**Product**
An autonomous underwater vehicle for survey and test work, with stands to rest on.

**Who needs it, and why**
Our survey crews work from small ships and at lake sites. They need an untethered carrier for instruments that they can open, repair and launch themselves.

**Volume**
- 4 a year

**Size and mass**
- At most 3.5 m long; passes an 800 mm square hatch
- At most 250 kg in air, without stands
- Nothing lifted off to reach the contents weighs over 40 kg

**Performance**
- Working depth 200 m, sealed to IP68
- 8 hours at 1.5 m/s; 2 m/s against a current
- 10 kg of payload in the dry space
- 48 V supply, to suit our chargers; at most 1,000 W continuous
- Measures heading, depth, speed over ground and obstacles ahead
- Acoustic messages under water; satellite position and radio when surfaced

**Safety**
- Comes up by itself after loss of power, a dead processor, a cut cable or a small leak
- Drives can be locked out on deck while electronics run

**Handling**
- Takes a 200 N push by hand on a steering surface or around the propeller
- Takes a 1 kN snatch from a recovery line pulling ahead
- Contents stay put in any attitude
- Charging and data transfer with the hull closed

**Environment**
- Seawater and fresh water; the change is made without opening the dry space
- Launched up to 20 K warmer or colder than the water
- One season in seawater between overhauls

**Making it**
Our workshop machines, welds, prints, and cuts and folds sheet. Outside firms cast, forge, mould, extrude, grind, plate, paint and assemble circuit boards. Marine connectors, sensors, motors and batteries can be bought.

# The design

## What 200 m and eight hours ask

I design the hull for 300 m, half as deep again as it works: 1,025 × 9.81 × 300 = 3.0 MPa. A 360 mm body has 0.102 m² of frontal area. With an assumed drag coefficient of 0.3, drag is 35 N at 1.5 m/s and 63 N at 2 m/s.

Cruise needs 35 × 1.5 = 53 W of useful power, or 160 W from the battery at one-third efficiency. Electronics add about 80 W. Four 1 kWh modules, used to 80%, give 3,200 / 240 = 13 hours.

## A dry hull that opens by hand

| Choice | Taken | Rejected | Why it loses |
|---|---|---|---|
| Hull wall | Aluminium, 11.7 mm | Steel, 8.2 mm, for equal collapse pressure | 71 against 35 kg/m: 60 kg more over the two long tubes, past the 250 kg limit |
| Hull length | Three tubes: 200, 760, 870 mm | One tube, 1,900 mm | 66 kg in one lift; the longest of three is 30 kg |
| Closing force | Tie bolts through disc springs | Solid tie bolts | 20 K changes each rail's load by about 10 kN |
| Propeller drive | Oil-filled, at sea pressure | Dry | Its rotating seal would hold 20 bar |
| Fin drives | One per pair | One per fin | Two more would fill the openings that the tail's cables use |

Even an endlessly long tube of this wall collapses only at 2E/(1−ν²) × (t/D)³ = 5.9 MPa. Hoop stress is 3.0 × 180 / 10.2 = 53 MPa at the flats for the top fittings, and about 2.5 times that at the edge of a bore.

The bulkheads are 25 mm plates. Taken as freely supported where the tubes bear, at 175 mm radius, 1.24 × 3.0 × (175/25)² gives 182 MPa at the centre, against 240 MPa yield. A hole about doubles the stress beside it: at the fin drives' M16 ports, 86 mm from the centre, 2 × 148 gives about 300 MPa, past yield, and 200 MPa at 200 m. Before release the plates must grow to about 30 mm, unless a closer sum with their rims clears them.

Every joint is a 340 mm spigot with two O-rings. The sea presses the faces together, so the bolts only have to keep them shut in air.

## Rails and hull that change length

Four 19 mm square rails carry the contents and tie the bulkheads together. They are screwed solid at the rear and stop 4 mm short of the front bulkhead. There, each M12 bolt seats its shoulder on the rail and compresses nine disc springs to half travel, 2.7 kN.

A 20 K difference moves the 1,896 mm rails by 0.9 mm. Half travel leaves 3.1 mm either way, enough for depth and length tolerances too.

## A shaft seal that never feels the depth

The motor gives 1.4 N·m at 4,500 rpm. A 5:1 gearbox makes that 7 N·m at 900 rpm, 6.6 after losses: 620 W at the shaft. A spring-loaded compensator holds the oil 0.3 bar above the sea, and the lip seals carry only that. Two 6004 bearings take the thrust, estimated at 230 N at a standstill; a third steadies the shaft.

The propeller has 250 mm pitch, so at 900 rpm it advances 3.75 m/s without slip. It runs with 4 mm of tip gap in a guard ring on four struts.

## Two fin pairs crossing at one station

Each fin has about 0.031 m². At 2.5 m/s and a lift coefficient of 1 it carries 100 N. If the load moves 24 mm behind the stock, a pair needs 4.8 N·m. The gear motor gives 5 N·m through a 25 mm crank and a 45 mm tiller: 9 N·m at mid-travel, 8 after losses, and more towards ±25°.

These shafts turn slowly, so two O-rings seal each against full depth. A cranked yoke joins each pair of stocks; one bows forward and the other aft.

## Coming up without help

Pumped ballast needs power at the moment when it may be gone. A 4.8 kg steel weight on an electromagnet needs power only to stay. In the sea it weighs 4.8 × (1 − 1.025/7.85) = 4.2 kg. The magnet is held through a watchdog that a wet leak probe also stops. A pin locks the weight on deck.

The vehicle is trimmed about 2.4 kg light. Steel plates on the bulkheads' wet faces set this with the hull shut.

## Four a year: materials and processes

This volume favours bar, tube, plate and drilling jigs. Only the two fairings have moulds.

| Pieces | Material | Process and its demands |
|---|---|---|
| Hull tubes, rings, bulkheads, tail frame, drive housings | Aluminium 6061-T6 | Turned; the hull joints' seals lie on turned diameters |
| Rails | 6061-T6 | Sawn bar, drilled in jigs |
| Yokes, mast base, struts, saddles, propeller | 6061-T6 | Milled |
| Decks, battery tray, straps, nose bracket | Aluminium 5052-H32 | Laser cut; all but the decks bent |
| Shafts, stocks, tie bolts | Stainless 316 | Turned |
| Nose shell, tail cone | HDPE | Rotationally moulded shut, then opened and bored |
| Fins | ASA | Printed solid, so the sea cannot crush them |
| Chassis discs, runners | Acetal | Milled; they slide in the hull |
| Mast cap | Polycarbonate | Milled and polished; clear for the strobe |
| Weights and trim plates | Mild steel | Turned, sawn or laser cut |
| Stands | Mild steel, pine, rubber | Welded frame, shaped chock, liner |
| Power and control boards | FR4 | Assembled by an outside firm |

## Bought parts and leads

Batteries, inertial unit, Doppler log, sonar, modem, satellite locator, motors, gearboxes and connectors are bought. The 48 V power runs to port and most signals to starboard. The thruster has an M24 connector with 50 A contacts; other wet leads use M16. Loops in the tail's leads let it be drawn back to reach its plugs. There are no hoses: two valves near the skin fill and bleed the thruster.

## Assembly and service

1. Build the thruster and fin drives, and fit them to the tail.
2. Build the chassis on its rails, and screw it to the rear bulkhead.
3. Slide on the aft tube, middle ring, main tube, joint ring and forward tube, plugging in each section's leads.
4. Fit the front bulkhead and tie bolts, then the mast and log, and draw a test vacuum.
5. Set the trim plates, then fit nose, tail and fins.

To open it, take out the drop weight, take off the nose shell and draw the vacuum plug; then back the bolts out 32 mm and lever a seam apart. The seals vent after about 25 mm, while the bolts still hold.

## Check against the brief

| Target | Verdict |
|---|---|
| 3.5 m; 800 mm hatch | Met: 3.09 m; 710 mm across fins, and 710 mm from mast top to lower fin tip |
| 250 kg | Estimated 225 kg; to be weighed |
| 40 kg lift | Met: aft tube 30 kg |
| 200 m, IP68 | Open until the bulkheads' thickness is settled; then to be pressure tested, above all bulkhead ports and mast cap |
| 8 h at 1.5 m/s; 2 m/s | 13 h worked out; both to be tested |
| 10 kg payload | Met if it hangs in place of the five trim bars, 13 kg; higher up it costs stability |
| 48 V, 1,000 W | At rated loads 17 A × 48 V + 80 W + 67 W for the fins = 963 W; the driver's own limit of 25 A would allow 1,347 W, so it must be reset to 17 A: to be tested |
| Sensing and acoustic messages | Fitted; to be tested |
| Position and radio when surfaced | An estimated 2.4 kg of reserve should lift the mast clear in calm water; to be tested, also in waves |
| Surfaces by itself | To be tested; a leak beyond about 6.5 l sinks it |
| Drives locked out | Met: the switch's "safe" position cuts the thruster's contactor and both fin bridges |
| 200 N on a fin | Missed: a push 72.5 mm behind the stock puts 14.5 N·m on the fin and 8 N·m on a 5 N·m gearbox, until the crank meets its stop; at the tip's trailing edge the twist doubles. Bending of the stock stays at 126 MPa or less, even with the push at the very tip. Before release, a clutch that slips at 4 N·m must go between each gear motor and its output shaft; the fins keep 6.4 N·m of their 8, against 4.8 needed. It lengthens the drive, whose room in the tail cone is to be checked, and the stop, which then takes the rest of the push, is to be tested |
| 200 N on the guard | Sideways met: 23 MPa of shear if one M4 strut screw took it all, and about 90 MPa of pull if the push is at the ring's rear edge. Fore or aft at one strut, its screw could see 200 × 130 / 11 = 2.4 kN, or 270 MPa: to be tested |
| 1 kN line | Met straight ahead: the eye is rated 1.37 kN; a side pull is not covered |
| Contents stay put | Met: straps hold the batteries, screws the rest |
| Closed charging and data | Met: top socket |
| Fresh water | Lift falls by an estimated 5.5 kg; 4.2 kg of plates come off, which leaves 1.1 kg of reserve; tank test |
| 20 K difference | Met: 2.1 of 3.1 mm, with depth and length tolerances |
| One season | Six zinc anodes; to be tested |

Three more weaknesses stay open. Paired fins cannot correct roll, and with an estimated 16 mm between the centres of gravity and buoyancy, full propeller torque heels the vehicle about 11°. The crews have yet to say whether their instruments bear that; if not, each fin needs its own drive. The fins' printed layers lie across their bending load, and a 200 N push at the tip's trailing edge makes the pins press on the ASA with about 45 MPa, near its strength. The fins need more pins or a metal sleeve, then a load test. There is no lifting lug, so slings must be passed round the hull, where they can slip on wet paint and drop the vehicle on the people beside it. Each vehicle must therefore come with a bought spreader beam and two 50 mm slings, all rated 500 kg as used. The beam holds the slings plumb and 1,330 mm apart. One is choked round the main tube, 55 mm behind the joint ring, and the other round the aft tube, 245 mm ahead of its rear end; the estimated centre of gravity lies about midway. Both places are clear of the stands and the top fittings. The vehicle must not be hoisted until the slings' grip on the wet hull has been proof-loaded. The model still lacks the beam, the slings and the fin drives' slipping clutches, and its note wrongly puts the front sling round the joint ring, where a stand sits.

design.py (build123d, millimetres) builds the pieces and their assembly, and ends with product, the parts list, where each made piece names the folder of its shop programs. Its other words: bodies: what moves as one, the first standing still; joins: how the copies of a body hold; joints: a tree, each at 0 in the pose drawn; holds_by: the pair that keeps a setting, or hand, or load; loops: pins that close a linkage; couples: gears, screws, belts and cables; cables: drawn only; order: each copy with the way it comes from, and how far; show: about six seconds of the product at work; yearly: how many are made in a year; spec: the ratings, loads, sizes and flows of such a product; drives: what moves each axis; unit: two parts of one bought reducer or screw. Part 1 of 5:

FILE: design.py
"""Autonomous underwater vehicle, 3.1 m long, on its three stands.

Pieces of the vehicle are drawn in the hull's frame: X to starboard, Y up, Z aft.
A station is a distance along Z; the nose tip lies at station 10.
"""

import functools
import math
from typing import NamedTuple

from build123d import *


# ---------------------------------------------------------------- frames, holes and sections

AXIS_HEIGHT = 455
HULL = Location(Plane((0, 0, AXIS_HEIGHT), x_dir=(-1, 0, 0), z_dir=(0, 1, 0)))
STARBOARD, PORT, UP, DOWN, AFT, FORE = (1, 0, 0), (-1, 0, 0), (0, 1, 0), (0, -1, 0), (0, 0, 1), (0, 0, -1)
CROSS, DIAGONALS = (0, 90, 180, 270), (45, 135, 225, 315)
ON_BASE, UNDER_TOP = (Align.CENTER, Align.CENTER, Align.MIN), (Align.CENTER, Align.CENTER, Align.MAX)
PITCH = {3: 0.5, 4: 0.7, 5: 0.8, 6: 1, 8: 1.25, 10: 1.5, 12: 1.5, 16: 1.5, 24: 1.5}  # M12 and over are fine threads
TAP_DRILL = {3: 2.5, 4: 3.3, 5: 4.2, 6: 5, 8: 6.8, 10: 8.5, 12: 10.5, 16: 14.5, 24: 22.5}
CLEAR = {3: 3.4, 4: 4.5, 5: 5.5, 6: 6.6, 8: 9, 10: 11}
DRILL_POINT = 0.3  # length of a 118 degree point, in diameters
SINK = 2.24  # head of a countersunk screw, in diameters


def station(z):
    return Pos(0, 0, z)


def facing(point, way, x_dir=None):
    """A place at the point, with its Z along the way."""
    return Location(Plane(point, x_dir=x_dir or (AFT if abs(way[0]) > 0.5 else STARBOARD), z_dir=way))


def radial(angle, r, z):
    """A place on a cylinder about Z: its Z points outward, its X aft."""
    return Rot(0, 0, angle) * facing((r, 0, z), STARBOARD)


def bolt_circle(pcd, angles, z, way=AFT):
    return [facing((pcd / 2 * math.cos(math.radians(a)), pcd / 2 * math.sin(math.radians(a)), z), way) for a in angles]


def corners(x, y):
    return [(-x, -y), (x, -y), (x, y), (-x, y)]


class Holes(NamedTuple):
    """Like holes. Each runs from its place along -Z; kind is drill, ream or tap."""

    places: list
    d: float
    depth: float
    kind: str = "drill"
    blind: bool = False
    counterbore: tuple = ()
    countersink: float = 0

    @property
    def drilled(self):
        """Diameter and depth of the drill: it goes deeper than a blind thread or reamer."""
        if self.kind == "tap":
            return TAP_DRILL[self.d], self.depth + 3 * PITCH[self.d] * self.blind
        if self.kind == "ream":
            return round(self.d - (0.5 if self.d > 13 else 0.1 if self.blind else 0.2), 1), self.depth + 1 * self.blind
        return self.d, self.depth


def section(points, plane=Plane.XZ):
    """A face through the points; a third number is the radius of the arc that ends at that point."""
    edges = []
    for a, b in zip(points, points[1:] + points[:1]):
        edges += (RadiusArc(a[:2], b[:2], b[2]) if len(b) > 2 else Line(a[:2], b)).edges()
    return plane * Face(Wire(edges))


def hole_room(holes):
    d, depth = holes.drilled
    outline = [(holes.d / 2, holes.depth)]
    if holes.blind:
        outline += [(d / 2, holes.depth), (d / 2, depth)] * (depth > holes.depth) + [(0, depth + DRILL_POINT * d)]
    else:
        outline += [(0, holes.depth)]
    mouth = [(holes.d / 2, 0)]
    if holes.counterbore:
        wide, deep = holes.counterbore
        mouth = [(wide / 2, 0), (wide / 2, deep), (holes.d / 2, deep)]
    if holes.countersink:
        mouth = [(holes.countersink / 2, 0), (holes.d / 2, (holes.countersink - holes.d) / 2)]
    return Solid.revolve(section([(r, -z) for r, z in [(0, 0), *mouth, *outline]]), 360, Axis.Z)


def drilled(table):
    """What the holes of a table take out of a piece."""
    return [place * room for holes in table for room in [hole_room(holes)] for place in holes.places]


def steps(*rows):
    """Half section of a solid stepped round part: its first z, then (diameter, end z) for each step."""
    points, z = [(0, rows[0])], rows[0]
    for d, end in rows[1:]:
        points, z = points + [(d / 2, z), (d / 2, end)], end
    return points + [(0, z)]


# ---------------------------------------------------------------- pressure hull

HULL_R = 180
NOSE_SEAM = 340
RIM = 70  # the band of the front bulkhead, and of the joint ring, that shows between two seams
FORWARD_LENGTH, MAIN_LENGTH, AFT_LENGTH = 200, 760, 870
FORWARD_AT = NOSE_SEAM + RIM
JOINT_RING_AT = FORWARD_AT + FORWARD_LENGTH
MAIN_AT = JOINT_RING_AT + RIM
AFT_AT = MAIN_AT + MAIN_LENGTH
TAIL_AT = AFT_AT + AFT_LENGTH
SEAM = 0.8  # chamfer on each side of a seam
TUBE_BORE = 336.55  # the stock tube's bore, beyond the boring bar's reach
SEAT_R, SEAT_DEPTH = 170, 46  # H8 seat of each hull joint
SPIGOT_R, SPIGOT = SEAT_R - 0.05, 45  # f7
RING_BORE_R = 150  # the chassis slides through this
HULL_CORD, HULL_SEAL_BORE = 5.33, 330  # O-rings in grooves to ISO 3601-2
GROOVE_DEPTH, GROOVE_WIDTH, GROOVES = 4.3, 7.1, (11, 26)
PLATE = 25  # thickness of both bulkheads
FAIRING_WALL, FAIRING_SEAT_R = 8, 173
FAIRING_SPIGOT_R = FAIRING_SEAT_R - 0.2
FRONT_WET, REAR_WET = 25, 5  # each bulkhead's wet face, aft of its seam
FRONT_WET_AT, REAR_WET_AT = NOSE_SEAM + FRONT_WET, TAIL_AT + REAR_WET
FRONT_DRY_AT, REAR_DRY_AT = FRONT_WET_AT + PLATE, REAR_WET_AT - PLATE
NOSE_SKIRT_R, TAIL_SKIRT_R = 161, 148  # insides of the flooded skirts
REAR_RIM, TAIL_SKIRT, FRAME_BORE_R = 12, 45, 160  # the rear bulkhead's rim widens the tail's seam; its skirt carries the tail frame
DOWEL_X, DOWEL_D, DOWEL_LENGTH, DOWEL_SEAT = -175.3, 4, 50, 12  # one in each of the five seams clocks it before its O-rings enter
DOWEL_STATIONS = (FORWARD_AT, JOINT_RING_AT, MAIN_AT, AFT_AT)  # of those that point aft; the rear bulkhead's points forward
PRY_ANGLES, PRY_GAP, PRY_WIDTH, PRY_CORNER, PRY_FLOOR_R = (90, 270), 4, 20, 2.5, 174  # two opposite slots in each seam take levers, clear of the sealing bore

NOSE_ARCS = [(540, 15), (450, 28), (240, 50), (None, 90)]  # radius, and the slope at which each arc ends
NOSE_SCREW_AT, NOSE_SCREW_R = 308, 178.5
TAIL_SCREW_AT = TAIL_AT + 28  # under the roots of the fins, which uncover them when hard over
STUB_AT, POST_AT, SWITCH_AT, PLUG_AT, SERVICE_AT = 350, 975, 815, 925, 1573
SPOT_R, SPOT_D, PLUG_SPOT_D = 178.5, 40, 22  # spot faces of the top fittings
TOP_BORE, TOP_PIN_X, TOP_PIN_D, TOP_PIN = 16, 15.5, 3, 3  # H7 for a fitting's stem; a pin under its foot keeps it from turning

RAIL, RAIL_X, RAIL_Y = 19.05, 105, 70  # four square rails tie the bulkheads together
RAIL_ENDS = corners(RAIL_X, RAIL_Y)
RAIL_GAP = 4  # the rails stop short of the front bulkhead, so that the tie bolts draw all the hull's joints shut
FRONT_PORTS = {"sonar": (65, 100), "magnet": (-65, 100), "depth": (100, 15)}
REAR_PORTS = {"rudder": (-70, 50), "elevator": (70, 50), "relief": (62, 100)}
POWER_PORT, POWER_THREAD = (-62, 100), 24  # the thruster's connector, in the rear bulkhead
TIE_BORE = 16  # H8, for the tie bolts that slide in the front bulkhead
# Anodes sit on bare metal, and all faces that screws clamp in the wet are masked too, so that each anode guards what is bolted to its seat.
# Inside, a lead bonds each tube and the joint ring to an upper rail, and so to both bulkheads' anodes; the faces under its tags and the rails' ends are masked.
ANODE_XY, LEAK_PROBE_XY, BILGE_PROBE_Y = (0, -117), (0, -138), -158
RING_TAG_Y, FORWARD_TAG_Y, TAG_THREAD = 159, 40, 8  # bonding tags on the joint ring's aft face and under the mast
TRIM_Y, TRIM_STUD_PITCH, TRIM_STUD_SEAT = -34, 100, 12  # the trim plates on each bulkhead's wet face
TRIM_STUDS = [(x * TRIM_STUD_PITCH / 2, TRIM_Y) for x in (-1, 1)]
BRACKET_SCREWS = [(x, y) for x in (-28, 28) for y in (58, 82)]


def spigot(shoulder, way):
    """A sealing spigot with its two grooves, from the shoulder to the lead-in."""
    floor, points = SEAT_R - GROOVE_DEPTH, [(SPIGOT_R, 0)]
    for z in GROOVES:
        points += [(SPIGOT_R, z), (floor, z), (floor, z + GROOVE_WIDTH), (SPIGOT_R, z + GROOVE_WIDTH)]
    return [(r, shoulder + way * z) for r, z in points + [(SPIGOT_R, SPIGOT - 3), (SPIGOT_R - 0.8, SPIGOT)]]


def rim(length):
    return [(HULL_R - SEAM, 0), (HULL_R, SEAM), (HULL_R, length - SEAM), (HULL_R - SEAM, length)]


def tube_section(length, bore_r):
    seat = [(SEAT_R + 1.2, 0), (SEAT_R, 4.5), (SEAT_R, SEAT_DEPTH), (bore_r + 0.5, SEAT_DEPTH), (bore_r, SEAT_DEPTH + 0.5)]
    return seat[::-1] + rim(length) + [(r, length - z) for r, z in seat]


def dowel_seat(z, way=AFT, blind=True):
    return Holes([facing((DOWEL_X, 0, z), way)], DOWEL_D - 0.02, DOWEL_SEAT, "ream", blind=blind)


def dowel_socket(z=0, way=FORE):
    return Holes([facing((DOWEL_X, 0, z), way)], DOWEL_D + 0.4, DOWEL_LENGTH - DOWEL_SEAT + 1, blind=True)


def pry_slots(*seams):
    """What the levers' slots take out of a piece at its seams."""
    with BuildPart() as slot:
        with BuildSketch():
            RectangleRounded(2 * PRY_GAP, PRY_WIDTH, PRY_CORNER)
        extrude(amount=HULL_R - PRY_FLOOR_R + 1)
    return [radial(a, PRY_FLOOR_R, z) * slot.part for z in seams for a in PRY_ANGLES]


def probe_seat(place):
    return Holes([place], 4, 10, "tap", blind=True)


# The nose holds the sonar and the drop weight, and floods through the weight's opening.
WEIGHT_AT, WEIGHT_D, WEIGHT_LENGTH = 250, 76.2, 135  # 4.8 kg
WEIGHT_OPENING = 86
DECK_PIN_D, DECK_PIN_GRIP, DECK_PIN_Y, DECK_PIN_X = 10, 210, -50, -164  # it locks the weight from the port side, and is drawn at launch
DECK_PIN_SEAT_D, DECK_PIN_SEAT = 19, 5  # the chute guides the pin, so the shell leaves it room
DECK_PIN = facing((DECK_PIN_X, DECK_PIN_Y, WEIGHT_AT), PORT)
NOSE_SEAT = SPIGOT + 1
NOSE_HOLES = [
    Holes([radial(a, HULL_R, NOSE_SCREW_AT) for a in CROSS], CLEAR[6], 10, countersink=6 * SINK + 2 * (HULL_R - NOSE_SCREW_R)),
    Holes([radial(90, HULL_R, WEIGHT_AT)], 6, 20),  # air vent
    Holes([DECK_PIN * station(DECK_PIN_SEAT)], DECK_PIN_D + 3, 18, counterbore=(DECK_PIN_SEAT_D, DECK_PIN_SEAT)),
]


def nose_line(wall=0):
    """The nose's outline from its seam to its tip, in tangent arcs; the last has its centre on the axis."""
    r, z, start = HULL_R - wall, NOSE_SEAM, 0
    points = [(r, z)]
    for radius, end in NOSE_ARCS:
        arc, end = radius - wall if radius else r / math.cos(start), math.radians(end)
        r, z, start = r - arc * (math.cos(start) - math.cos(end)), z - arc * (math.sin(end) - math.sin(start)), end
        points.append((r if radius else 0, z, arc))
    return points


def nose_form(wall=0, beyond=0):
    """The nose, or the room inside it, with a cylinder beyond its seam."""
    with BuildPart() as form:
        revolve(section([(0, NOSE_SEAM + beyond), *[(HULL_R - wall, NOSE_SEAM + beyond)] * bool(beyond), *nose_line(wall)], Plane.XZ.rotated((0, 0, 45))), Axis.Z)
    return form.part


@functools.cache
def make_nose_shell():
    with BuildPart() as shell:
        add(nose_form())
        chamfer(shell.edges().sort_by(Axis.Z)[-1], SEAM)
        add(nose_form(FAIRING_WALL, 1), mode=Mode.SUBTRACT)
        with Locations(station(NOSE_SEAM)):
            Cylinder(FAIRING_SEAT_R, NOSE_SEAT, rotation=(0, 0, 45), align=UNDER_TOP, mode=Mode.SUBTRACT)
        with Locations(radial(270, HULL_R, WEIGHT_AT)):
            Cylinder(WEIGHT_OPENING / 2, 50, align=UNDER_TOP, mode=Mode.SUBTRACT)
        add(drilled(NOSE_HOLES), mode=Mode.SUBTRACT)
    return shell.part


FRONT_BULKHEAD_SECTION = [
    (0, FRONT_WET), (NOSE_SKIRT_R - 5, FRONT_WET), (NOSE_SKIRT_R, FRONT_WET - 5, 5), (NOSE_SKIRT_R, 1 - SPIGOT), (NOSE_SKIRT_R + 1, -SPIGOT),
    (FAIRING_SPIGOT_R - 1.5, -SPIGOT), (FAIRING_SPIGOT_R, 4 - SPIGOT), (FAIRING_SPIGOT_R, 0), *rim(RIM), *spigot(RIM, 1),
    (RING_BORE_R + 1, RIM + SPIGOT), (RING_BORE_R, RIM + SPIGOT - 1), (RING_BORE_R, FRONT_WET + PLATE + 5), (RING_BORE_R - 5, FRONT_WET + PLATE, 5), (0, FRONT_WET + PLATE),
]
FRONT_BULKHEAD_HOLES = [
    Holes([facing((*p, FRONT_WET), FORE) for p in RAIL_ENDS], TIE_BORE, PLATE, "ream", countersink=TIE_BORE + 2),
    Holes([facing((*p, FRONT_WET), FORE) for p in FRONT_PORTS.values()], 16, PLATE, "tap"),
    Holes([facing((*p, FRONT_WET), FORE) for p in BRACKET_SCREWS + [ANODE_XY]], 6, 13, "tap", blind=True),
    Holes([facing((*p, FRONT_WET), FORE) for p in TRIM_STUDS], 8, TRIM_STUD_SEAT + 2, "tap", blind=True),
    probe_seat(Pos(*LEAK_PROBE_XY, FRONT_WET + PLATE)),
    Holes([radial(a, FAIRING_SPIGOT_R, NOSE_SCREW_AT - NOSE_SEAM) for a in CROSS], 6, 13, "tap"),
    Holes([radial(270, HULL_R, STUB_AT - NOSE_SEAM)], 12, 20, "tap"),
    dowel_seat(RIM),
]


@functools.cache
def make_front_bulkhead():
    with BuildPart() as bulkhead:
        revolve(section(FRONT_BULKHEAD_SECTION), Axis.Z)
        add(drilled(FRONT_BULKHEAD_HOLES), mode=Mode.SUBTRACT)
    return bulkhead.part


# The forward tube is thick in its middle, for the blind screws of the mast and the Doppler log.
MAST_AT, MAST_SEAT_R = 518, 175
MAST_LENGTH, MAST_WIDTH, MAST_CORNER = 172, 56, 14  # of the cap
MAST_FOOT_WIDTH, MAST_FOOT = 84, 7
MAST_SCREWS = corners(37, 38)
LOG_AT, LOG_SEAT_R, LOG_FLANGE_D, LOG_BODY_D, LOG_PCD = 510, 163, 100, 68, 88
LOG_BORE, LOG_LEAD_IN = LOG_BODY_D + 0.1, 1
MAST_SEAT = facing((0, MAST_SEAT_R, MAST_AT - FORWARD_AT), UP)
LOG_SEAT = facing((0, -LOG_SEAT_R, LOG_AT - FORWARD_AT), DOWN)
FORWARD_TUBE_SECTION = tube_section(FORWARD_LENGTH, RING_BORE_R)
FORWARD_TUBE_HOLES = [
    Holes([MAST_SEAT * Pos(p) for p in MAST_SCREWS], 5, 11, "tap", blind=True),
    Holes([MAST_SEAT], 20, 27),
    Holes([MAST_SEAT * Pos(0, FORWARD_TAG_Y)], 4, MAST_SEAT_R - RING_BORE_R + 0.5, "tap", counterbore=(8, 15)),
    Holes([LOG_SEAT * p for p in bolt_circle(LOG_PCD, DIAGONALS, 0)], 4, 8, "tap", blind=True),
    dowel_socket(),
    dowel_seat(FORWARD_LENGTH),
]


@functools.cache
def make_forward_tube():
    with BuildPart() as tube:
        revolve(section(FORWARD_TUBE_SECTION), Axis.Z)
        with BuildSketch(Plane(MAST_SEAT)):
            RectangleRounded(MAST_FOOT_WIDTH + 1, MAST_LENGTH + 1, MAST_CORNER)
        extrude(amount=10, mode=Mode.SUBTRACT)
        with Locations(LOG_SEAT):
            Cylinder(LOG_FLANGE_D / 2 + 0.5, 20, align=ON_BASE, mode=Mode.SUBTRACT)
            Cylinder(LOG_BORE / 2, 20, align=UNDER_TOP, mode=Mode.SUBTRACT)
            Cone(LOG_BORE / 2, LOG_BORE / 2 + LOG_LEAD_IN, LOG_LEAD_IN, align=UNDER_TOP, mode=Mode.SUBTRACT)
        add(pry_slots(0), mode=Mode.SUBTRACT)
        add(drilled(FORWARD_TUBE_HOLES), mode=Mode.SUBTRACT)
    return tube.part


def ring_bore(front, back):
    return [(RING_BORE_R + 2, back), (RING_BORE_R, back - 4), (RING_BORE_R, front + 4), (RING_BORE_R + 2, front)]


JOINT_RING_SECTION = [*spigot(0, -1)[::-1], *rim(RIM), *spigot(RIM, 1), *ring_bore(-SPIGOT, RIM + SPIGOT)]
JOINT_RING_TAG, JOINT_RING_PROBE = Pos(0, RING_TAG_Y, RIM + SPIGOT), Pos(0, BILGE_PROBE_Y, RIM + SPIGOT)
JOINT_RING_HOLES = [dowel_socket(), dowel_seat(RIM), probe_seat(JOINT_RING_PROBE), Holes([JOINT_RING_TAG], 4, TAG_THREAD, "tap", blind=True)]


@functools.cache
def make_joint_ring():
    with BuildPart() as ring:
        revolve(section(JOINT_RING_SECTION), Axis.Z)
        add(pry_slots(0, RIM), mode=Mode.SUBTRACT)
        add(drilled(JOINT_RING_HOLES), mode=Mode.SUBTRACT)
    return ring.part


# The middle ring lies wholly inside the two tubes, with end play, so that their faces meet over it.
# Once one tube is off, levers in the groove round its waist lift it out of the other
MIDDLE_LAND = SEAT_DEPTH - SPIGOT - 0.5
WAIST_R, WAIST_WIDTH = 166, 9
WAIST = [(SPIGOT_R, -WAIST_WIDTH / 2), (WAIST_R, -WAIST_WIDTH / 2), (WAIST_R, WAIST_WIDTH / 2), (SPIGOT_R, WAIST_WIDTH / 2)]
MIDDLE_RING_SECTION = [*spigot(-MIDDLE_LAND, -1)[:0:-1], *WAIST, *spigot(MIDDLE_LAND, 1)[1:], *ring_bore(-MIDDLE_LAND - SPIGOT, MIDDLE_LAND + SPIGOT)]
MIDDLE_RING_PROBE = facing((0, BILGE_PROBE_Y, -MIDDLE_LAND - SPIGOT), FORE, x_dir=PORT)
MIDDLE_RING_HOLES = [probe_seat(MIDDLE_RING_PROBE)]


@functools.cache
def make_middle_ring():
    with BuildPart() as ring:
        revolve(section(MIDDLE_RING_SECTION), Axis.Z)
        add(drilled(MIDDLE_RING_HOLES), mode=Mode.SUBTRACT)
    return ring.part


def top_port(at, tube_at=0):
    return facing((0, SPOT_R, at - tube_at), UP)


def fitting_holes(*ports):
    """The bore of each top fitting's stem, and the socket of its pin."""
    return [
        Holes(list(ports), TOP_BORE, 11, "ream", countersink=TOP_BORE + 1),
        Holes([port * Pos(TOP_PIN_X, 0) for port in ports], TOP_PIN_D + 0.1, TOP_PIN + 0.5, blind=True),
    ]


MAIN_TUBE_SECTION = tube_section(MAIN_LENGTH, TUBE_BORE / 2)
MAIN_TUBE_SPOTS = [(top_port(SWITCH_AT, MAIN_AT), SPOT_D), (top_port(POST_AT, MAIN_AT), SPOT_D), (top_port(PLUG_AT, MAIN_AT), PLUG_SPOT_D)]
MAIN_TUBE_HOLES = [
    *fitting_holes(top_port(SWITCH_AT, MAIN_AT), top_port(POST_AT, MAIN_AT)),
    Holes([top_port(PLUG_AT, MAIN_AT)], 12, 11, "tap"),
    dowel_socket(),
    dowel_seat(MAIN_LENGTH),
]
AFT_TUBE_SECTION = tube_section(AFT_LENGTH, TUBE_BORE / 2)
AFT_TUBE_SPOTS = [(top_port(SERVICE_AT, AFT_AT), SPOT_D)]
AFT_TUBE_HOLES = [*fitting_holes(top_port(SERVICE_AT, AFT_AT)), dowel_socket(), dowel_socket(AFT_LENGTH, AFT)]


def hull_tube(outline, length, spots, holes):
    with BuildPart() as tube:
        revolve(section(outline), Axis.Z)
        for place, d in spots:
            with Locations(place):
                Cylinder(d / 2, 5, align=ON_BASE, mode=Mode.SUBTRACT)
        add(pry_slots(length), mode=Mode.SUBTRACT)
        add(drilled(holes), mode=Mode.SUBTRACT)
    return tube.part


@functools.cache
def make_main_tube():
    return hull_tube(MAIN_TUBE_SECTION, MAIN_LENGTH, MAIN_TUBE_SPOTS, MAIN_TUBE_HOLES)


@functools.cache
def make_aft_tube():
    return hull_tube(AFT_TUBE_SECTION, AFT_LENGTH, AFT_TUBE_SPOTS, AFT_TUBE_HOLES)


# A saddle gives each top fitting's back nut a flat seat in the tube's bore, and takes a bonding tag. It is bare, and the bore is masked under it
SADDLE_WIDTH, SADDLE_LENGTH, SADDLE_THICK, SADDLE_CORNER, SADDLE_TAG_Z = 32, 50, 7, 4, 25
SADDLE_Y, SADDLE_MIDDLE = TUBE_BORE / 2 - SADDLE_THICK, (SADDLE_LENGTH - SADDLE_WIDTH) / 2
SADDLE_FACE = facing((0, SADDLE_Y, SADDLE_MIDDLE), DOWN, x_dir=AFT)
SADDLE_NUT, SADDLE_TAG = (facing((0, SADDLE_Y, z), DOWN, x_dir=AFT) for z in (0, SADDLE_TAG_Z))
SADDLE_HOLES = [Holes([SADDLE_NUT], TOP_BORE + 0.5, SADDLE_THICK), Holes([SADDLE_TAG], 4, SADDLE_THICK, "tap")]


def saddle_outline():
    with BuildSketch(Plane(SADDLE_FACE)) as outline:
        RectangleRounded(SADDLE_LENGTH, SADDLE_WIDTH, SADDLE_CORNER)
    return outline.sketch


@functools.cache
def make_saddle():
    with BuildPart() as saddle:
        extrude(saddle_outline(), SADDLE_THICK + 1, dir=UP)
        Cylinder(TUBE_BORE / 2, 2 * SADDLE_LENGTH, mode=Mode.INTERSECT)
        add(drilled(SADDLE_HOLES), mode=Mode.SUBTRACT)
    return saddle.part


REAR_BULKHEAD_SECTION = [
    (0, REAR_WET - PLATE), (RING_BORE_R - 5, REAR_WET - PLATE), (RING_BORE_R, REAR_WET - PLATE - 5, 5), (RING_BORE_R, 1 - SPIGOT), (RING_BORE_R + 1, -SPIGOT),
    *spigot(0, -1)[::-1], *rim(REAR_RIM), (FRAME_BORE_R - 0.05, REAR_RIM), (FRAME_BORE_R - 0.05, TAIL_SKIRT - 3), (FRAME_BORE_R - 1, TAIL_SKIRT),
    (TAIL_SKIRT_R + 1, TAIL_SKIRT), (TAIL_SKIRT_R, TAIL_SKIRT - 1), (TAIL_SKIRT_R, REAR_WET + 5), (TAIL_SKIRT_R - 5, REAR_WET, 5), (0, REAR_WET),
]
REAR_BULKHEAD_HOLES = [
    Holes([Pos(*p, REAR_WET) for p in RAIL_ENDS], 10.5, PLATE),
    Holes([Pos(*p, REAR_WET) for p in REAR_PORTS.values()], 16, PLATE, "tap"),
    Holes([Pos(*POWER_PORT, REAR_WET)], POWER_THREAD, PLATE, "tap"),
    Holes([Pos(*ANODE_XY, REAR_WET)], 6, 13, "tap", blind=True),
    Holes([Pos(*p, REAR_WET) for p in TRIM_STUDS], 8, TRIM_STUD_SEAT + 2, "tap", blind=True),
    Holes([radial(a, FRAME_BORE_R, TAIL_SCREW_AT - TAIL_AT) for a in CROSS], 8, 13, "tap"),
    dowel_seat(0, FORE, blind=False),
]


@functools.cache
def make_rear_bulkhead():
    with BuildPart() as bulkhead:
        revolve(section(REAR_BULKHEAD_SECTION), Axis.Z)
        add(drilled(REAR_BULKHEAD_HOLES), mode=Mode.SUBTRACT)
    return bulkhead.part


# The rear screws clamp the rails solidly to their bulkhead, with 12 kN. At the front each rail is drawn by a tie bolt through disc springs.
# The bolt is tightened to 20 N m, with its shoulder seated on the rail's end; that leaves the springs at half their travel, 2.7 kN, whatever the torque.
# Depth, 25 K between hull and rails, and the pieces' lengths move the bolt 2.1 either way, which leaves 1 to 4.3 kN; its two O-rings seal at any load.
# The hull is opened on trestles: the vacuum plug is drawn, the bolts are backed out 32, and a seam is levered apart. No air is pumped in.
# A joint's O-rings vent after 25, while the bolts still hold 10 deep.
TIE_SPRINGS, TIE_SPRING_D, TIE_SPRING_BORE, TIE_SPRING_THICK, TIE_SPRING_CONE = 9, 31.5, 16.3, 1.75, 0.7  # DIN 2093 A, as sold
TIE_SPRING_FITTED = TIE_SPRING_THICK + TIE_SPRING_CONE / 2
TIE_WASHER = (17, 50, 3)  # ISO 7093 M16: bore, outside and thickness
TIE_STACK = TIE_WASHER[2] + TIE_SPRINGS * TIE_SPRING_FITTED
TIE_LAND_R, TIE_LAND, TIE_HEAD, TIE_FLATS = TIE_BORE / 2 - 0.015, TIE_STACK + PLATE + RAIL_GAP, 8, 19
TIE_THREAD, TIE_ENGAGED, TIE_RELIEF_D, TIE_RELIEF = 12, 42, 9.8, 4
TIE_LENGTH = TIE_LAND + TIE_ENGAGED
TIE_SEAL_BORE, TIE_GROOVES, TIE_GROOVE_WIDTH = 13, (-TIE_STACK - 17, -TIE_STACK - 10), 2.65
TIE_BOLT_SECTION = [
    (0, -TIE_LENGTH), (TIE_THREAD / 2 - 1, -TIE_LENGTH), (TIE_THREAD / 2, 1 - TIE_LENGTH), (TIE_THREAD / 2, -TIE_LAND - TIE_RELIEF), (TIE_RELIEF_D / 2, -TIE_LAND - TIE_RELIEF), (TIE_RELIEF_D / 2, -TIE_LAND),
    (TIE_LAND_R - 0.4, -TIE_LAND), (TIE_LAND_R, 1.5 - TIE_LAND),
    *[p for z in TIE_GROOVES for p in ((TIE_LAND_R, z), (TIE_SEAL_BORE / 2, z), (TIE_SEAL_BORE / 2, z + TIE_GROOVE_WIDTH), (TIE_LAND_R, z + TIE_GROOVE_WIDTH))],
    (TIE_LAND_R, 0), (TIE_FLATS / 2 + 2, 0), (TIE_FLATS / 2 + 2, TIE_HEAD - 1.2), (TIE_FLATS / 2, TIE_HEAD), (0, TIE_HEAD),
]


@functools.cache
def make_tie_bolt():
    with BuildPart() as bolt:
        revolve(section(TIE_BOLT_SECTION), Axis.Z)
        with BuildSketch():
            Circle(TIE_FLATS)
            RegularPolygon(TIE_FLATS / 2, 6, major_radius=False, mode=Mode.SUBTRACT)
        extrude(amount=TIE_HEAD, mode=Mode.SUBTRACT)
    return bolt.part


# The vehicle is trimmed from the wet side, under the nose shell and the tail cone, with the hull shut. In the sea a plate weighs 0.63 kg
# and a shim 0.15 kg
TRIM_PLATE_SIZE, TRIM_PLATE, TRIM_SHIM = (155, 95), 6.35, 1.52
TRIM_STACKS = ((3, 1), (3, 2))  # plates and shims on the rear and on the front bulkhead
TRIM_STUD_LENGTH, TRIM_WASHER = 70, 1.6


def trim_plate_outline():
    with BuildSketch() as outline:
        RectangleRounded(*TRIM_PLATE_SIZE, 8)
        with GridLocations(TRIM_STUD_PITCH, 0, 2, 1):
            Circle(CLEAR[8] / 2, mode=Mode.SUBTRACT)
    return outline.sketch


@functools.cache
def make_trim_plate():
    with BuildPart() as plate:
        extrude(trim_plate_outline(), TRIM_PLATE)
    return plate.part


@functools.cache
def make_trim_shim():
    with BuildPart() as shim:
        extrude(trim_plate_outline(), TRIM_SHIM)
    return shim.part


# ---------------------------------------------------------------- mast
# Drawn upright on its seat: X to starboard, Y forward, Z up.

MAST = station(FORWARD_AT) * MAST_SEAT
MAST_HEIGHT, MAST_FLANGE, MAST_LIP = 92, 8, 4
MAST_FLANGE_SIZE = (MAST_WIDTH + 2 * MAST_LIP, MAST_LENGTH + 2 * MAST_LIP, MAST_CORNER + MAST_LIP)
COLUMN_LENGTH, COLUMN_WIDTH, COLUMN_CORNER = 156, 40, 6
FLUTES, FLUTE_WIDTH, FLUTE_DEPTH = (20, 44, 68), 5, 1.2  # the bands round the column
WELL_LENGTH, WELL_WIDTH, WELL_DEPTH = 108, 24, 80
CAP_HEIGHT, CAP_EDGE = 88, 12
CAP_ROOM_LENGTH, CAP_ROOM_WIDTH, CAP_ROOM_HEIGHT, ROOM_CORNER = 144, 30, 76, 10
SMALL_CORD, FACE_GROOVE_WIDTH, FACE_GROOVE_DEPTH = 2, 2.7, 1.5  # all small O-rings
FOOT_SEAL, CAP_SEAL = (33, 128, 14), (37, 152, 13)  # width, length and corner of the grooves' centre lines
CAP_SCREWS = [(x, y) for x in (-24, 24) for y in (-70, 0, 70)]
EYE_HEIGHT = 42  # the eye takes a tow line only; the vehicle is lifted in slings round the joint ring and the aft tube
CARRIER_LENGTH, CARRIER_HEIGHT, CARRIER_CORNER, CARRIER_Y = 76, 42, 5, -16
CARRIER_WIDTH = CAP_ROOM_WIDTH - 0.3  # it props the cap's walls against the sea
CARRIER_SCREW_PITCH, AERIAL_SCREW_PITCH, STROBE_Y = 60, 32, 46
CARRIER = Pos(0, CARRIER_Y, MAST_HEIGHT)
EYE_SEAT = facing((0, COLUMN_LENGTH / 2, EYE_HEIGHT), UP, x_dir=AFT)
MAST_BASE_HOLES = [
    Holes([Pos(*p, MAST_FOOT) for p in MAST_SCREWS], CLEAR[5], MAST_FOOT),
    Holes([Pos(*p, MAST_HEIGHT) for p in CAP_SCREWS], CLEAR[3], MAST_FLANGE),
    Holes([facing((*p, 0), FORE) for p in CAP_SCREWS], 4.5, MAST_FOOT),  # a driver reaches the cap's screws through the foot
    Holes([CARRIER * Pos(0, y * CARRIER_SCREW_PITCH / 2) for y in (-1, 1)], 4, MAST_HEIGHT - WELL_DEPTH, "tap"),
    Holes([CARRIER], 8, MAST_HEIGHT - WELL_DEPTH),
    Holes([Pos(0, STROBE_Y, MAST_HEIGHT)], 12, MAST_HEIGHT - WELL_DEPTH, "tap"),
    Holes([EYE_SEAT], 8, 15, "tap", blind=True),
]


def seal_track(width, length, corner, across):
    """A band of the given width along a rounded rectangle."""
    with BuildSketch() as track:
        RectangleRounded(width + across, length + across, corner + across / 2)
        RectangleRounded(width - across, length - across, corner - across / 2, mode=Mode.SUBTRACT)
    return track.sketch


@functools.cache
def make_mast_base():
    with BuildPart() as base:
        with BuildSketch():
            RectangleRounded(MAST_FOOT_WIDTH, MAST_LENGTH, MAST_CORNER)
        extrude(amount=MAST_FOOT)
        with BuildSketch():
            RectangleRounded(COLUMN_WIDTH, COLUMN_LENGTH, COLUMN_CORNER)
        extrude(amount=MAST_HEIGHT)
        with BuildSketch(Plane.XY.offset(MAST_HEIGHT)):
            RectangleRounded(*MAST_FLANGE_SIZE)
        extrude(amount=-MAST_FLANGE)
        for z in FLUTES:
            extrude(station(z) * seal_track(COLUMN_WIDTH, COLUMN_LENGTH, COLUMN_CORNER, 2 * FLUTE_DEPTH), FLUTE_WIDTH, mode=Mode.SUBTRACT)
        with BuildSketch():
            RectangleRounded(WELL_WIDTH, WELL_LENGTH, ROOM_CORNER)
        extrude(amount=WELL_DEPTH, mode=Mode.SUBTRACT)
        extrude(seal_track(*FOOT_SEAL, FACE_GROOVE_WIDTH), FACE_GROOVE_DEPTH, mode=Mode.SUBTRACT)
        extrude(station(MAST_HEIGHT) * seal_track(*CAP_SEAL, FACE_GROOVE_WIDTH), -FACE_GROOVE_DEPTH, mode=Mode.SUBTRACT)
        add(drilled(MAST_BASE_HOLES), mode=Mode.SUBTRACT)
    return base.part


MAST_CAP_HOLES = [Holes([facing((*p, 0), FORE) for p in CAP_SCREWS], 3, 9, "tap", blind=True)]


@functools.cache
def make_mast_cap():
    with BuildPart() as cap:
        with BuildSketch():
            RectangleRounded(MAST_WIDTH, MAST_LENGTH, MAST_CORNER)
        extrude(amount=CAP_HEIGHT)
        fillet(cap.edges().group_by(Axis.Z)[-1], CAP_EDGE)
        with BuildSketch():
            RectangleRounded(CAP_ROOM_WIDTH, CAP_ROOM_LENGTH, ROOM_CORNER)
        extrude(amount=CAP_ROOM_HEIGHT, mode=Mode.SUBTRACT)
        add(drilled(MAST_CAP_HOLES), mode=Mode.SUBTRACT)
    return cap.part


CARRIER_GRIP = 8  # under the heads of its screws
AERIAL_CARRIER_HOLES = [
    Holes([Pos(0, y * CARRIER_SCREW_PITCH / 2, CARRIER_HEIGHT) for y in (-1, 1)], CLEAR[4], CARRIER_HEIGHT, counterbore=(8, CARRIER_HEIGHT - CARRIER_GRIP)),
    Holes([Pos(0, y * AERIAL_SCREW_PITCH / 2, CARRIER_HEIGHT) for y in (-1, 1)], 4, 14, "tap", blind=True),
    Holes([station(CARRIER_HEIGHT)], 8, CARRIER_HEIGHT),
]


@functools.cache
def make_aerial_carrier():
    with BuildPart() as carrier:
        with BuildSketch():
            RectangleRounded(CARRIER_WIDTH, CARRIER_LENGTH, CARRIER_CORNER)
        extrude(amount=CARRIER_HEIGHT)
        add(drilled(AERIAL_CARRIER_HOLES), mode=Mode.SUBTRACT)
    return carrier.part


# Decks and what stands on them are drawn lying: X to starboard, Y forward, Z up.

RAIL_AT = FRONT_DRY_AT + RAIL_GAP
RAIL_LENGTH = REAR_DRY_AT - RAIL_AT
RAIL_TOP = RAIL / 2 - RAIL_Y  # of the lower rails
DISC_STATIONS, DISC_THICK = (JOINT_RING_AT + RIM / 2, AFT_AT), 19.05  # each disc lies in a ring of the hull, with room to grow when warm
DISC_R, DISC_WINDOW, NOTCH_RELIEF = RING_BORE_R - 0.8, (150, 210, 25), 7
LIMBER_WIDTH, LIMBER_DEPTH, LIMBER_CORNER = 44, 18, 8  # notches in each disc's rim: bilge water passes below, and the top fittings' nuts above
DECK_THICK, DECK_WIDTH = 4.76, 229
DECK_TOP = RAIL_TOP + DECK_THICK
FORWARD_DECK_SPAN, AFT_DECK_SPAN = (400, 630), (1455, 2265)
FORWARD_DECK_SCREWS, AFT_DECK_SCREWS = (460, 610), (1475, 1730, 1990, 2245)
SHEET, SHEET_BEND = 2.28, 2.5
TRAY_SPAN, TRAY_SIDE, TRAY_BOTTOM, TRAY_EDGE = (675, 1415), 92, -112, 118
BATTERY_WIDTH, BATTERY_LENGTH, BATTERY_HEIGHT = 170, 165, 140
BATTERY_STATIONS = [782 + 175 * k for k in range(4)]
BATTERY_FLOOR = TRAY_BOTTOM + SHEET
STRAP_WIDTH, STRAP_SIDE, STRAP_RECESS = 30, BATTERY_WIDTH / 2 + 0.25, 10
PAD_THICK, PAD_SQUEEZE, PAD_LENGTH = 6, 2, 150
STRAP_FOOT = RAIL_TOP + SHEET
STRAP_CROWN = BATTERY_FLOOR + BATTERY_HEIGHT - STRAP_RECESS + PAD_THICK - PAD_SQUEEZE
RAIL_BOTTOM = RAIL_TOP - RAIL
TRIM_SIDE = 38.1  # steel bars, screwed from below to the lower rails: they come off as payload goes on
TRIM_STATIONS = [1700 + 80 * k for k in range(5)]  # with the trim plates they level the vehicle, and leave it 1% light in seawater
RUNNER_STATIONS, RUNNER_R, RUNNER_LEAD_IN = (1510, 2170), TUBE_BORE / 2 - 1, 3  # the aft tube rides on the runners, in line with its spigot; bilge water passes under them
BOND_STATIONS = (560, 800, 1560)  # of the bonding tags on the upper rails
STANDOFF, BOARD_THICK = 15, 1.6


def on_deck(x, at, height=0):
    return facing((x, DECK_TOP + height, at), UP)


class Unit(NamedTuple):
    """A bought box on a deck: its place, its width, length and height, and its plugs on top."""

    place: Location
    size: tuple
    plugs: dict

    @property
    def feet(self):
        return corners(self.size[0] / 2 - 7, self.size[1] / 2 + 6)

    def plug(self, name):
        return tuple((self.place * Pos(*self.plugs[name], self.size[2] + PLUG_HEIGHT)).position)


PLUG_HEIGHT, UNIT_FOOT = 10, 4
POWER_SIDE, SIGNAL_SIDE = -47, 47
INERTIAL_UNIT = Unit(on_deck(0, 480), (130, 116, 110), {"data": (45, -40)})
SENSOR_HUB = Unit(on_deck(0, 592), (170, 46, 36), {"log": (-45, 10), "inertial": (20, 10), "sonar": (48, 10), "depth": (74, 10), "trunk": (60, -12)})
CONTACTOR = Unit(on_deck(POWER_SIDE, 1690), (64, 50, 56), {"in": (-14, 14), "out": (-14, -14), "coil": (18, -14)})
CONVERTER = Unit(on_deck(POWER_SIDE, 1860), (86, 130, 36), {"in": (10, 50), "computer": (28, -10), "control": (28, -50)})
THRUSTER_DRIVER = Unit(on_deck(POWER_SIDE, 2090), (86, 130, 40), {"in": (-14, 50), "bus": (25, 30), "motor": (-8, -50)})
MODEM = Unit(on_deck(SIGNAL_SIDE, 1545), (80, 110, 44), {"transducer": (-22, 40), "aerial": (-2, 40), "data": (-10, -40)})
BACKUP_BATTERY = Unit(on_deck(SIGNAL_SIDE, 1700), (70, 100, 40), {"in": (-22, -36), "locator": (0, -36), "out": (22, -36), "strobe": (-12, 36), "remote": (22, 36)})
LOCATOR = Unit(on_deck(SIGNAL_SIDE, 1970), (80, 50, 26), {"in": (0, 10), "aerial": (10, -12), "data": (30, 10)})
FORWARD_UNITS = [INERTIAL_UNIT, SENSOR_HUB]
AFT_UNITS = [CONTACTOR, CONVERTER, THRUSTER_DRIVER, MODEM, BACKUP_BATTERY, LOCATOR]

CARD_SIZE = (90.17, 95.89)  # PC/104
CARD_HOLES = [(x - CARD_SIZE[0] / 2, y - CARD_SIZE[1] / 2) for x, y in ((5.08, 5.08), (85.09, 5.08), (82.55, 90.81), (8.89, 90.81))]  # PC/104
POWER_BOARD_SIZE = (90, 120)
POWER_BOARD_HOLES = corners(POWER_BOARD_SIZE[0] / 2 - 5, POWER_BOARD_SIZE[1] / 2 - 5)
POWER_BOARD, COMPUTER, CONTROL_BOARD = on_deck(POWER_SIDE, 1545), on_deck(SIGNAL_SIDE, 1870), on_deck(SIGNAL_SIDE, 2070)
BOARD_POSTS = [POWER_BOARD * Pos(p) for p in POWER_BOARD_HOLES] + [place * Pos(p) for place in (CONTROL_BOARD, COMPUTER) for p in CARD_HOLES]
POWER_PLUGS = {"J1": (-24, 46), "J2": (-8, 46), "J3": (8, 46), "J4": (24, 46), "J5": (-20, -44), "J6": (6, -44), "J7": (24, -44)}
CONTROL_PLUGS = {"J1": (-35, 20), "J2": (-18, -39), "J3": (18, -39), "J4": (-26, 40), "J5": (-12, 40), "J6": (2, 40), "J7": (38, -18), "J8": (20, 40), "J9": (38, 20)}


def rail_holes(at):
    return facing((0, RAIL / 2, at - RAIL_AT), UP)


def rail_holes_across(stations):
    return Holes([facing((RAIL / 2, 0, at - RAIL_AT), STARBOARD) for at in stations], CLEAR[5], RAIL)


RAIL_END_HOLES = [Holes([facing((0, 0, 0), FORE)], TIE_THREAD, TIE_ENGAGED + 3, "tap", blind=True), Holes([station(RAIL_LENGTH)], 10, 24, "tap", blind=True)]
UPPER_RAIL_HOLES = [*RAIL_END_HOLES, rail_holes_across(DISC_STATIONS), Holes([rail_holes(at) for at in BOND_STATIONS], 4, TAG_THREAD, "tap", blind=True)]
LOWER_RAIL_HOLES = [
    *RAIL_END_HOLES,
    rail_holes_across(DISC_STATIONS + RUNNER_STATIONS),
    Holes([rail_holes(at) for at in (*FORWARD_DECK_SCREWS, *BATTERY_STATIONS, *AFT_DECK_SCREWS, *TRIM_STATIONS)], 5, RAIL, "tap"),
]


def rail(holes):
    with BuildPart() as bar:
        Box(RAIL, RAIL, RAIL_LENGTH, align=ON_BASE)
        add(drilled(holes), mode=Mode.SUBTRACT)
    return bar.part


@functools.cache
def make_lower_rail():
    return rail(LOWER_RAIL_HOLES)


@functools.cache
def make_upper_rail():
    return rail(UPPER_RAIL_HOLES)


NOTCH_FLOOR, NOTCH_WIDTH = RAIL_X - RAIL / 2, RAIL + 0.25
CHASSIS_DISC_HOLES = [Holes([facing((math.copysign(NOTCH_FLOOR, x), y, 0), STARBOARD if x > 0 else PORT) for x, y in RAIL_ENDS], 5, NOTCH_FLOOR - DISC_WINDOW[0] / 2, "tap")]


def disc_outline():
    with BuildSketch() as outline:
        Circle(DISC_R)
        RectangleRounded(*DISC_WINDOW, mode=Mode.SUBTRACT)
        with GridLocations(0, 2 * DISC_R, 1, 2):
            RectangleRounded(LIMBER_WIDTH, 2 * LIMBER_DEPTH, LIMBER_CORNER, mode=Mode.SUBTRACT)
        with GridLocations(2 * (NOTCH_FLOOR + 30), 2 * RAIL_Y, 2, 2):
            Rectangle(60, NOTCH_WIDTH, mode=Mode.SUBTRACT)
        with GridLocations(2 * (NOTCH_FLOOR + 1), 2 * RAIL_Y, 2, 2):
            with GridLocations(0, NOTCH_WIDTH - 2, 1, 2):
                Circle(NOTCH_RELIEF / 2, mode=Mode.SUBTRACT)  # room for the rail's corners
    return outline.sketch


@functools.cache
def make_chassis_disc():
    with BuildPart() as disc:
        extrude(disc_outline(), DISC_THICK / 2, both=True)
        add(drilled(CHASSIS_DISC_HOLES), mode=Mode.SUBTRACT)
    return disc.part


RUNNER_TOP = RAIL_TOP - 1.5
RUNNER_RELIEFS = [(x * (NOTCH_FLOOR + 1), RAIL_BOTTOM + 1) for x in (-1, 1)]
RUNNER_HOLES = [
    Holes([facing((x * NOTCH_FLOOR, -RAIL_Y, 0), (x, 0, 0)) for x in (-1, 1)], 5, 18, "tap", blind=True),
    probe_seat(Pos(0, BILGE_PROBE_Y, DISC_THICK / 2)),
]


def runner_outline():
    """The lower rails lie on its shoulders."""
    with BuildSketch() as outline:
        with Locations((0, RAIL_BOTTOM)):
            Rectangle(2 * RUNNER_R, RUNNER_R, align=(Align.CENTER, Align.MAX))
            Rectangle(2 * NOTCH_FLOOR, RUNNER_TOP - RAIL_BOTTOM, align=(Align.CENTER, Align.MIN))
        Circle(RUNNER_R, mode=Mode.INTERSECT)
    return outline.sketch


@functools.cache
def make_runner():
    with BuildPart() as runner:
        extrude(runner_outline(), DISC_THICK / 2, both=True)
        chamfer(runner.edges().filter_by(GeomType.CIRCLE).group_by(Axis.Z)[0], RUNNER_LEAD_IN)
        with Locations(*RUNNER_RELIEFS):
            Cylinder(NOTCH_RELIEF / 2, DISC_THICK, mode=Mode.SUBTRACT)
        add(drilled(RUNNER_HOLES), mode=Mode.SUBTRACT)
    return runner.part


def deck_place(span):
    return on_deck(0, sum(span) / 2, -DECK_THICK)


def rail_screws(stations, height):
    return [facing((x, height, at), UP) for at in stations for x in (-RAIL_X, RAIL_X)]


def unit_screws(units):
    return [unit.place * Pos(p) for unit in units for p in unit.feet]


def deck_holes(span, screws, units, posts):
    local = lambda places: [deck_place(span).inverse() * p for p in places]
    return [
        Holes(local(rail_screws(screws, DECK_TOP)), CLEAR[5], DECK_THICK),
        Holes(local(unit_screws(units)), 4, DECK_THICK, "tap"),
        Holes(local(posts), 3, DECK_THICK, "tap"),
    ]


FORWARD_DECK_HOLES = deck_holes(FORWARD_DECK_SPAN, FORWARD_DECK_SCREWS, FORWARD_UNITS, [])
AFT_DECK_HOLES = deck_holes(AFT_DECK_SPAN, AFT_DECK_SCREWS, AFT_UNITS, BOARD_POSTS)
LOG_CABLE_X = -81
FORWARD_DECK_WINDOWS = [(LOG_CABLE_X, 5, 20, 50)]  # x, y, width and length of each opening
AFT_DECK_WINDOWS = [(0, -360, 130, 50)]


def deck_outline(span, windows):
    with BuildSketch() as outline:
        RectangleRounded(DECK_WIDTH, span[1] - span[0], 8)
        for x, y, width, length in windows:
            with Locations((x, y)):
                RectangleRounded(width, length, 8, mode=Mode.SUBTRACT)
    return outline.sketch


@functools.cache
def make_forward_deck():
    with BuildPart() as deck:
        extrude(deck_outline(FORWARD_DECK_SPAN, FORWARD_DECK_WINDOWS), DECK_THICK)
        add(drilled(FORWARD_DECK_HOLES), mode=Mode.SUBTRACT)
    return deck.part


@functools.cache
def make_aft_deck():
    with BuildPart() as deck:
        extrude(deck_outline(AFT_DECK_SPAN, AFT_DECK_WINDOWS), DECK_THICK)
        add(drilled(AFT_DECK_HOLES), mode=Mode.SUBTRACT)
    return deck.part


def bent_strip(line, thick, radius):
    """Section of a sheet that is bent at each corner of its middle line."""
    with BuildSketch() as strip:
        with BuildLine() as middle:
            FilletPolyline(*line, radius=radius + thick / 2)
        trace(middle.line, thick)
    return strip.sketch


def hat_line(side, crown, foot):
    """Middle line of a hat section whose feet lie on the lower rails."""
    return [(-TRAY_EDGE, foot), (-side, foot), (-side, crown), (side, crown), (side, foot), (TRAY_EDGE, foot)]


TRAY_LINE = hat_line(TRAY_SIDE - SHEET / 2, TRAY_BOTTOM + SHEET / 2, RAIL_TOP + SHEET / 2)
TRAY_AT, TRAY_LENGTH = sum(TRAY_SPAN) / 2, TRAY_SPAN[1] - TRAY_SPAN[0]
TRAY_HOLES = [Holes(rail_screws([at - TRAY_AT for at in BATTERY_STATIONS], STRAP_FOOT), CLEAR[5], SHEET)]
STRAP_LINE = hat_line(STRAP_SIDE + SHEET / 2, STRAP_CROWN + SHEET / 2, STRAP_FOOT + SHEET / 2)

STRAP_HOLES = [Holes(rail_screws([0], STRAP_FOOT + SHEET), CLEAR[5], SHEET)]


@functools.cache
def make_battery_tray():
    with BuildPart() as tray:
        extrude(bent_strip(TRAY_LINE, SHEET, SHEET_BEND), TRAY_LENGTH / 2, both=True)
        add(drilled(TRAY_HOLES), mode=Mode.SUBTRACT)
    return tray.part


@functools.cache
def make_battery_strap():
    with BuildPart() as strap:
        extrude(bent_strip(STRAP_LINE, SHEET, SHEET_BEND), STRAP_WIDTH / 2, both=True)
        add(drilled(STRAP_HOLES), mode=Mode.SUBTRACT)
    return strap.part


@functools.cache
def make_strap_pad():
    with BuildPart() as pad:
        Box(PAD_LENGTH, STRAP_WIDTH, PAD_THICK, align=ON_BASE)
    return pad.part


TRIM_WEIGHT_HOLES = [Holes([facing((x, 0, -TRIM_SIDE), FORE) for x in (-RAIL_X, RAIL_X)], CLEAR[5], TRIM_SIDE)]


@functools.cache
def make_trim_weight():
    with BuildPart() as weight:
        Box(DECK_WIDTH, TRIM_SIDE, TRIM_SIDE, align=UNDER_TOP)
        add(drilled(TRIM_WEIGHT_HOLES), mode=Mode.SUBTRACT)
    return weight.part


def bare_board(size, holes):
    with BuildPart() as board:
        with BuildSketch():
            Rectangle(*size)
            with Locations(*holes):
                Circle(1.6, mode=Mode.SUBTRACT)
        extrude(amount=BOARD_THICK)
    return board.part


@functools.cache
def make_power_board():
    return bare_board(POWER_BOARD_SIZE, POWER_BOARD_HOLES)


@functools.cache
def make_control_board():
    return bare_board(CARD_SIZE, CARD_HOLES)



BRACKET_THICK, BRACKET_BEND, BRACKET_WIDTH = 6.35, 10, 90
SHELF_Y, BRACKET_TOP, BRACKET_BOTTOM, SONAR_BACK_AT = 17, 96, -80, 160
SONAR_Y, SONAR_SCREWS = -44, corners(22, 18)
MAGNET_D, MAGNET_HEIGHT, MAGNET_LEAD_X = 65, 35, -23  # its lead leaves its back
PLUG_WAY = 23  # a wet plug passes through this
BRACKET_REACH = FRONT_WET_AT - SONAR_BACK_AT
BRACKET_LINE = [(-BRACKET_THICK / 2, BRACKET_TOP), (-BRACKET_THICK / 2, SHELF_Y + BRACKET_THICK / 2), (BRACKET_THICK / 2 - BRACKET_REACH, SHELF_Y + BRACKET_THICK / 2), (BRACKET_THICK / 2 - BRACKET_REACH, BRACKET_BOTTOM)]
BRACKET_PLANE = Plane((0, 0, 0), x_dir=AFT, z_dir=PORT)
BRACKET_FOOT_SEATS = [facing((*p, -BRACKET_THICK), FORE) for p in BRACKET_SCREWS]
SONAR_SEAT = Pos(0, SONAR_Y, BRACKET_THICK - BRACKET_REACH)
MAGNET_SCREW_SEAT = facing((0, SHELF_Y + BRACKET_THICK, WEIGHT_AT - FRONT_WET_AT), UP)
NOSE_BRACKET_HOLES = [
    Holes(BRACKET_FOOT_SEATS, CLEAR[6], BRACKET_THICK),
    Holes([SONAR_SEAT * Pos(p) for p in SONAR_SCREWS], CLEAR[6], BRACKET_THICK),
    Holes([SONAR_SEAT, MAGNET_SCREW_SEAT * Pos(MAGNET_LEAD_X, 0)], PLUG_WAY, BRACKET_THICK),
    Holes([MAGNET_SCREW_SEAT], CLEAR[8], BRACKET_THICK),
]


@functools.cache
def make_nose_bracket():
    with BuildPart() as bracket:
        extrude(BRACKET_PLANE * bent_strip(BRACKET_LINE, BRACKET_THICK, BRACKET_BEND), BRACKET_WIDTH / 2, both=True)
        add(drilled(NOSE_BRACKET_HOLES), mode=Mode.SUBTRACT)
    return bracket.part


# The chute guides the weight out when the vehicle is pitched or heeled. The magnet's screw clamps it under the bracket, with the deck pin in it and square to the bracket.
CHUTE_D, CHUTE_BORE, CHUTE_DEPTH, CHUTE_ROOF = 86, 79, 119, 5
WEIGHT_CHUTE_SECTION = [
    (CLEAR[8] / 2, 0), (CHUTE_BORE / 2, 0), (CHUTE_BORE / 2, 3 - CHUTE_DEPTH), (CHUTE_BORE / 2 + 1.5, -CHUTE_DEPTH), (CHUTE_D / 2 - 0.5, -CHUTE_DEPTH), (CHUTE_D / 2, 0.5 - CHUTE_DEPTH),
    (CHUTE_D / 2, CHUTE_ROOF - 1), (CHUTE_D / 2 - 1, CHUTE_ROOF), (CLEAR[8] / 2, CHUTE_ROOF),
]
DECK_PIN_DROP = SHELF_Y - CHUTE_ROOF - DECK_PIN_Y  # below the magnet's seat
WEIGHT_CHUTE_HOLES = [
    Holes([Pos(MAGNET_LEAD_X, 0, CHUTE_ROOF)], PLUG_WAY, CHUTE_ROOF),
    Holes([radial(0, CHUTE_D / 2, -MAGNET_HEIGHT / 2)], 16, 5),  # lets water in behind the falling weight
    Holes([radial(180, CHUTE_D / 2, -DECK_PIN_DROP)], DECK_PIN_D + 0.2, CHUTE_D),  # through both walls
]


@functools.cache
def make_weight_chute():
    with BuildPart() as chute:
        revolve(section(WEIGHT_CHUTE_SECTION), Axis.Z)
        add(drilled(WEIGHT_CHUTE_HOLES), mode=Mode.SUBTRACT)
    return chute.part


# An electromagnet holds the weight only while current flows, so any break in supply, cable or control lets it go. The magnet stands in the weight's recess,
# whose paint is an air gap, so that it can't cling. Switched off, the weight hangs plumb on the deck pin, which crosses it and lies in both walls of the chute,
# close enough under the magnet to be picked up; the pin comes free as the magnet lifts it. The weight goes in with its countersink to port
WEIGHT_RECESS = 4
WEIGHT_HOLE_D, WEIGHT_SINK = 12, 0.5  # the hole lies low, so that the weight sinks only this far onto the pin
WEIGHT_HOLE_AT = DECK_PIN_DROP - MAGNET_HEIGHT + (WEIGHT_HOLE_D - DECK_PIN_D) / 2 - WEIGHT_SINK
DROP_WEIGHT_SECTION = [
    (0, 0), (MAGNET_D / 2 + 0.5, 0), (MAGNET_D / 2 + 2, -WEIGHT_RECESS), (WEIGHT_D / 2 - 1, -WEIGHT_RECESS), (WEIGHT_D / 2, 1 - WEIGHT_RECESS),
    (WEIGHT_D / 2, WEIGHT_LENGTH - 2), (WEIGHT_D / 2 - 2, WEIGHT_LENGTH), (0, WEIGHT_LENGTH),
]
DROP_WEIGHT_HOLES = [Holes([radial(180, WEIGHT_D / 2, WEIGHT_HOLE_AT)], WEIGHT_HOLE_D, WEIGHT_D, countersink=WEIGHT_HOLE_D + 4)]


@functools.cache
def make_drop_weight():
    with BuildPart() as weight:
        revolve(section(DROP_WEIGHT_SECTION), Axis.Z)
        add(drilled(DROP_WEIGHT_HOLES), mode=Mode.SUBTRACT)
    return weight.part


# ---------------------------------------------------------------- tail

STOCK_AT = 2400  # rudder and elevator axes
FRAME_AT, WEB_AT, WEB = TAIL_AT + REAR_RIM, 2435, 12
CONE_AT = FRAME_AT + 1  # the cone is a fairing only: it stays off the bulkhead's rim
TAIL_STRAIGHT, TAIL_ARC, TAIL_SLOPE, CONE_LENGTH = 57, 1100, 17, 658  # its tip slides on the seal carrier as it grows in the sun
CONE_SEAT, CONE_OPENING = WEB_AT - CONE_AT, 77
CONE_SCREW_AT, CONE_SCREW_ANGLES = 2345, (75, 105, 255, 285)  # they hold it to the tail frame
OIL_PORTS_AT, BLEED_ANGLE, COMPENSATOR_ANGLE, FILL_ANGLE = 2483, 90, 180, 270
VALVE_OPENING = 50  # room for a coupling's sleeve and two fingers, with the rudders hard over; these also vent and drain the cone
DISC_D, DISC_SEAT_R, DISC_TOP_R, DISC_PCD = 75, 168.5, 181, 56  # the stock housing's flange, at the root of each fin
HOUSING_BOSS_D, HOUSING_BOSS = 28, 30
SEAL_CARRIER_D = 80  # seal carrier, at the tip of the cone
CONE_OPENINGS = [(a, STOCK_AT, CONE_OPENING) for a in CROSS] + [(a, OIL_PORTS_AT, VALVE_OPENING) for a in (BLEED_ANGLE, FILL_ANGLE)]
CONE_HOLES = [
    Holes([radial(a, HULL_R, CONE_SCREW_AT - CONE_AT) for a in CONE_SCREW_ANGLES], CLEAR[6], 9, countersink=6 * SINK + 0.6),
    Holes([radial(a, HULL_R, TAIL_SCREW_AT - CONE_AT) for a in CROSS], 19, 9),  # the tail screws pass through freely
    Holes([radial(COMPENSATOR_ANGLE, HULL_R, OIL_PORTS_AT - CONE_AT)], 25, 18),  # the oil's level rod is read here
]
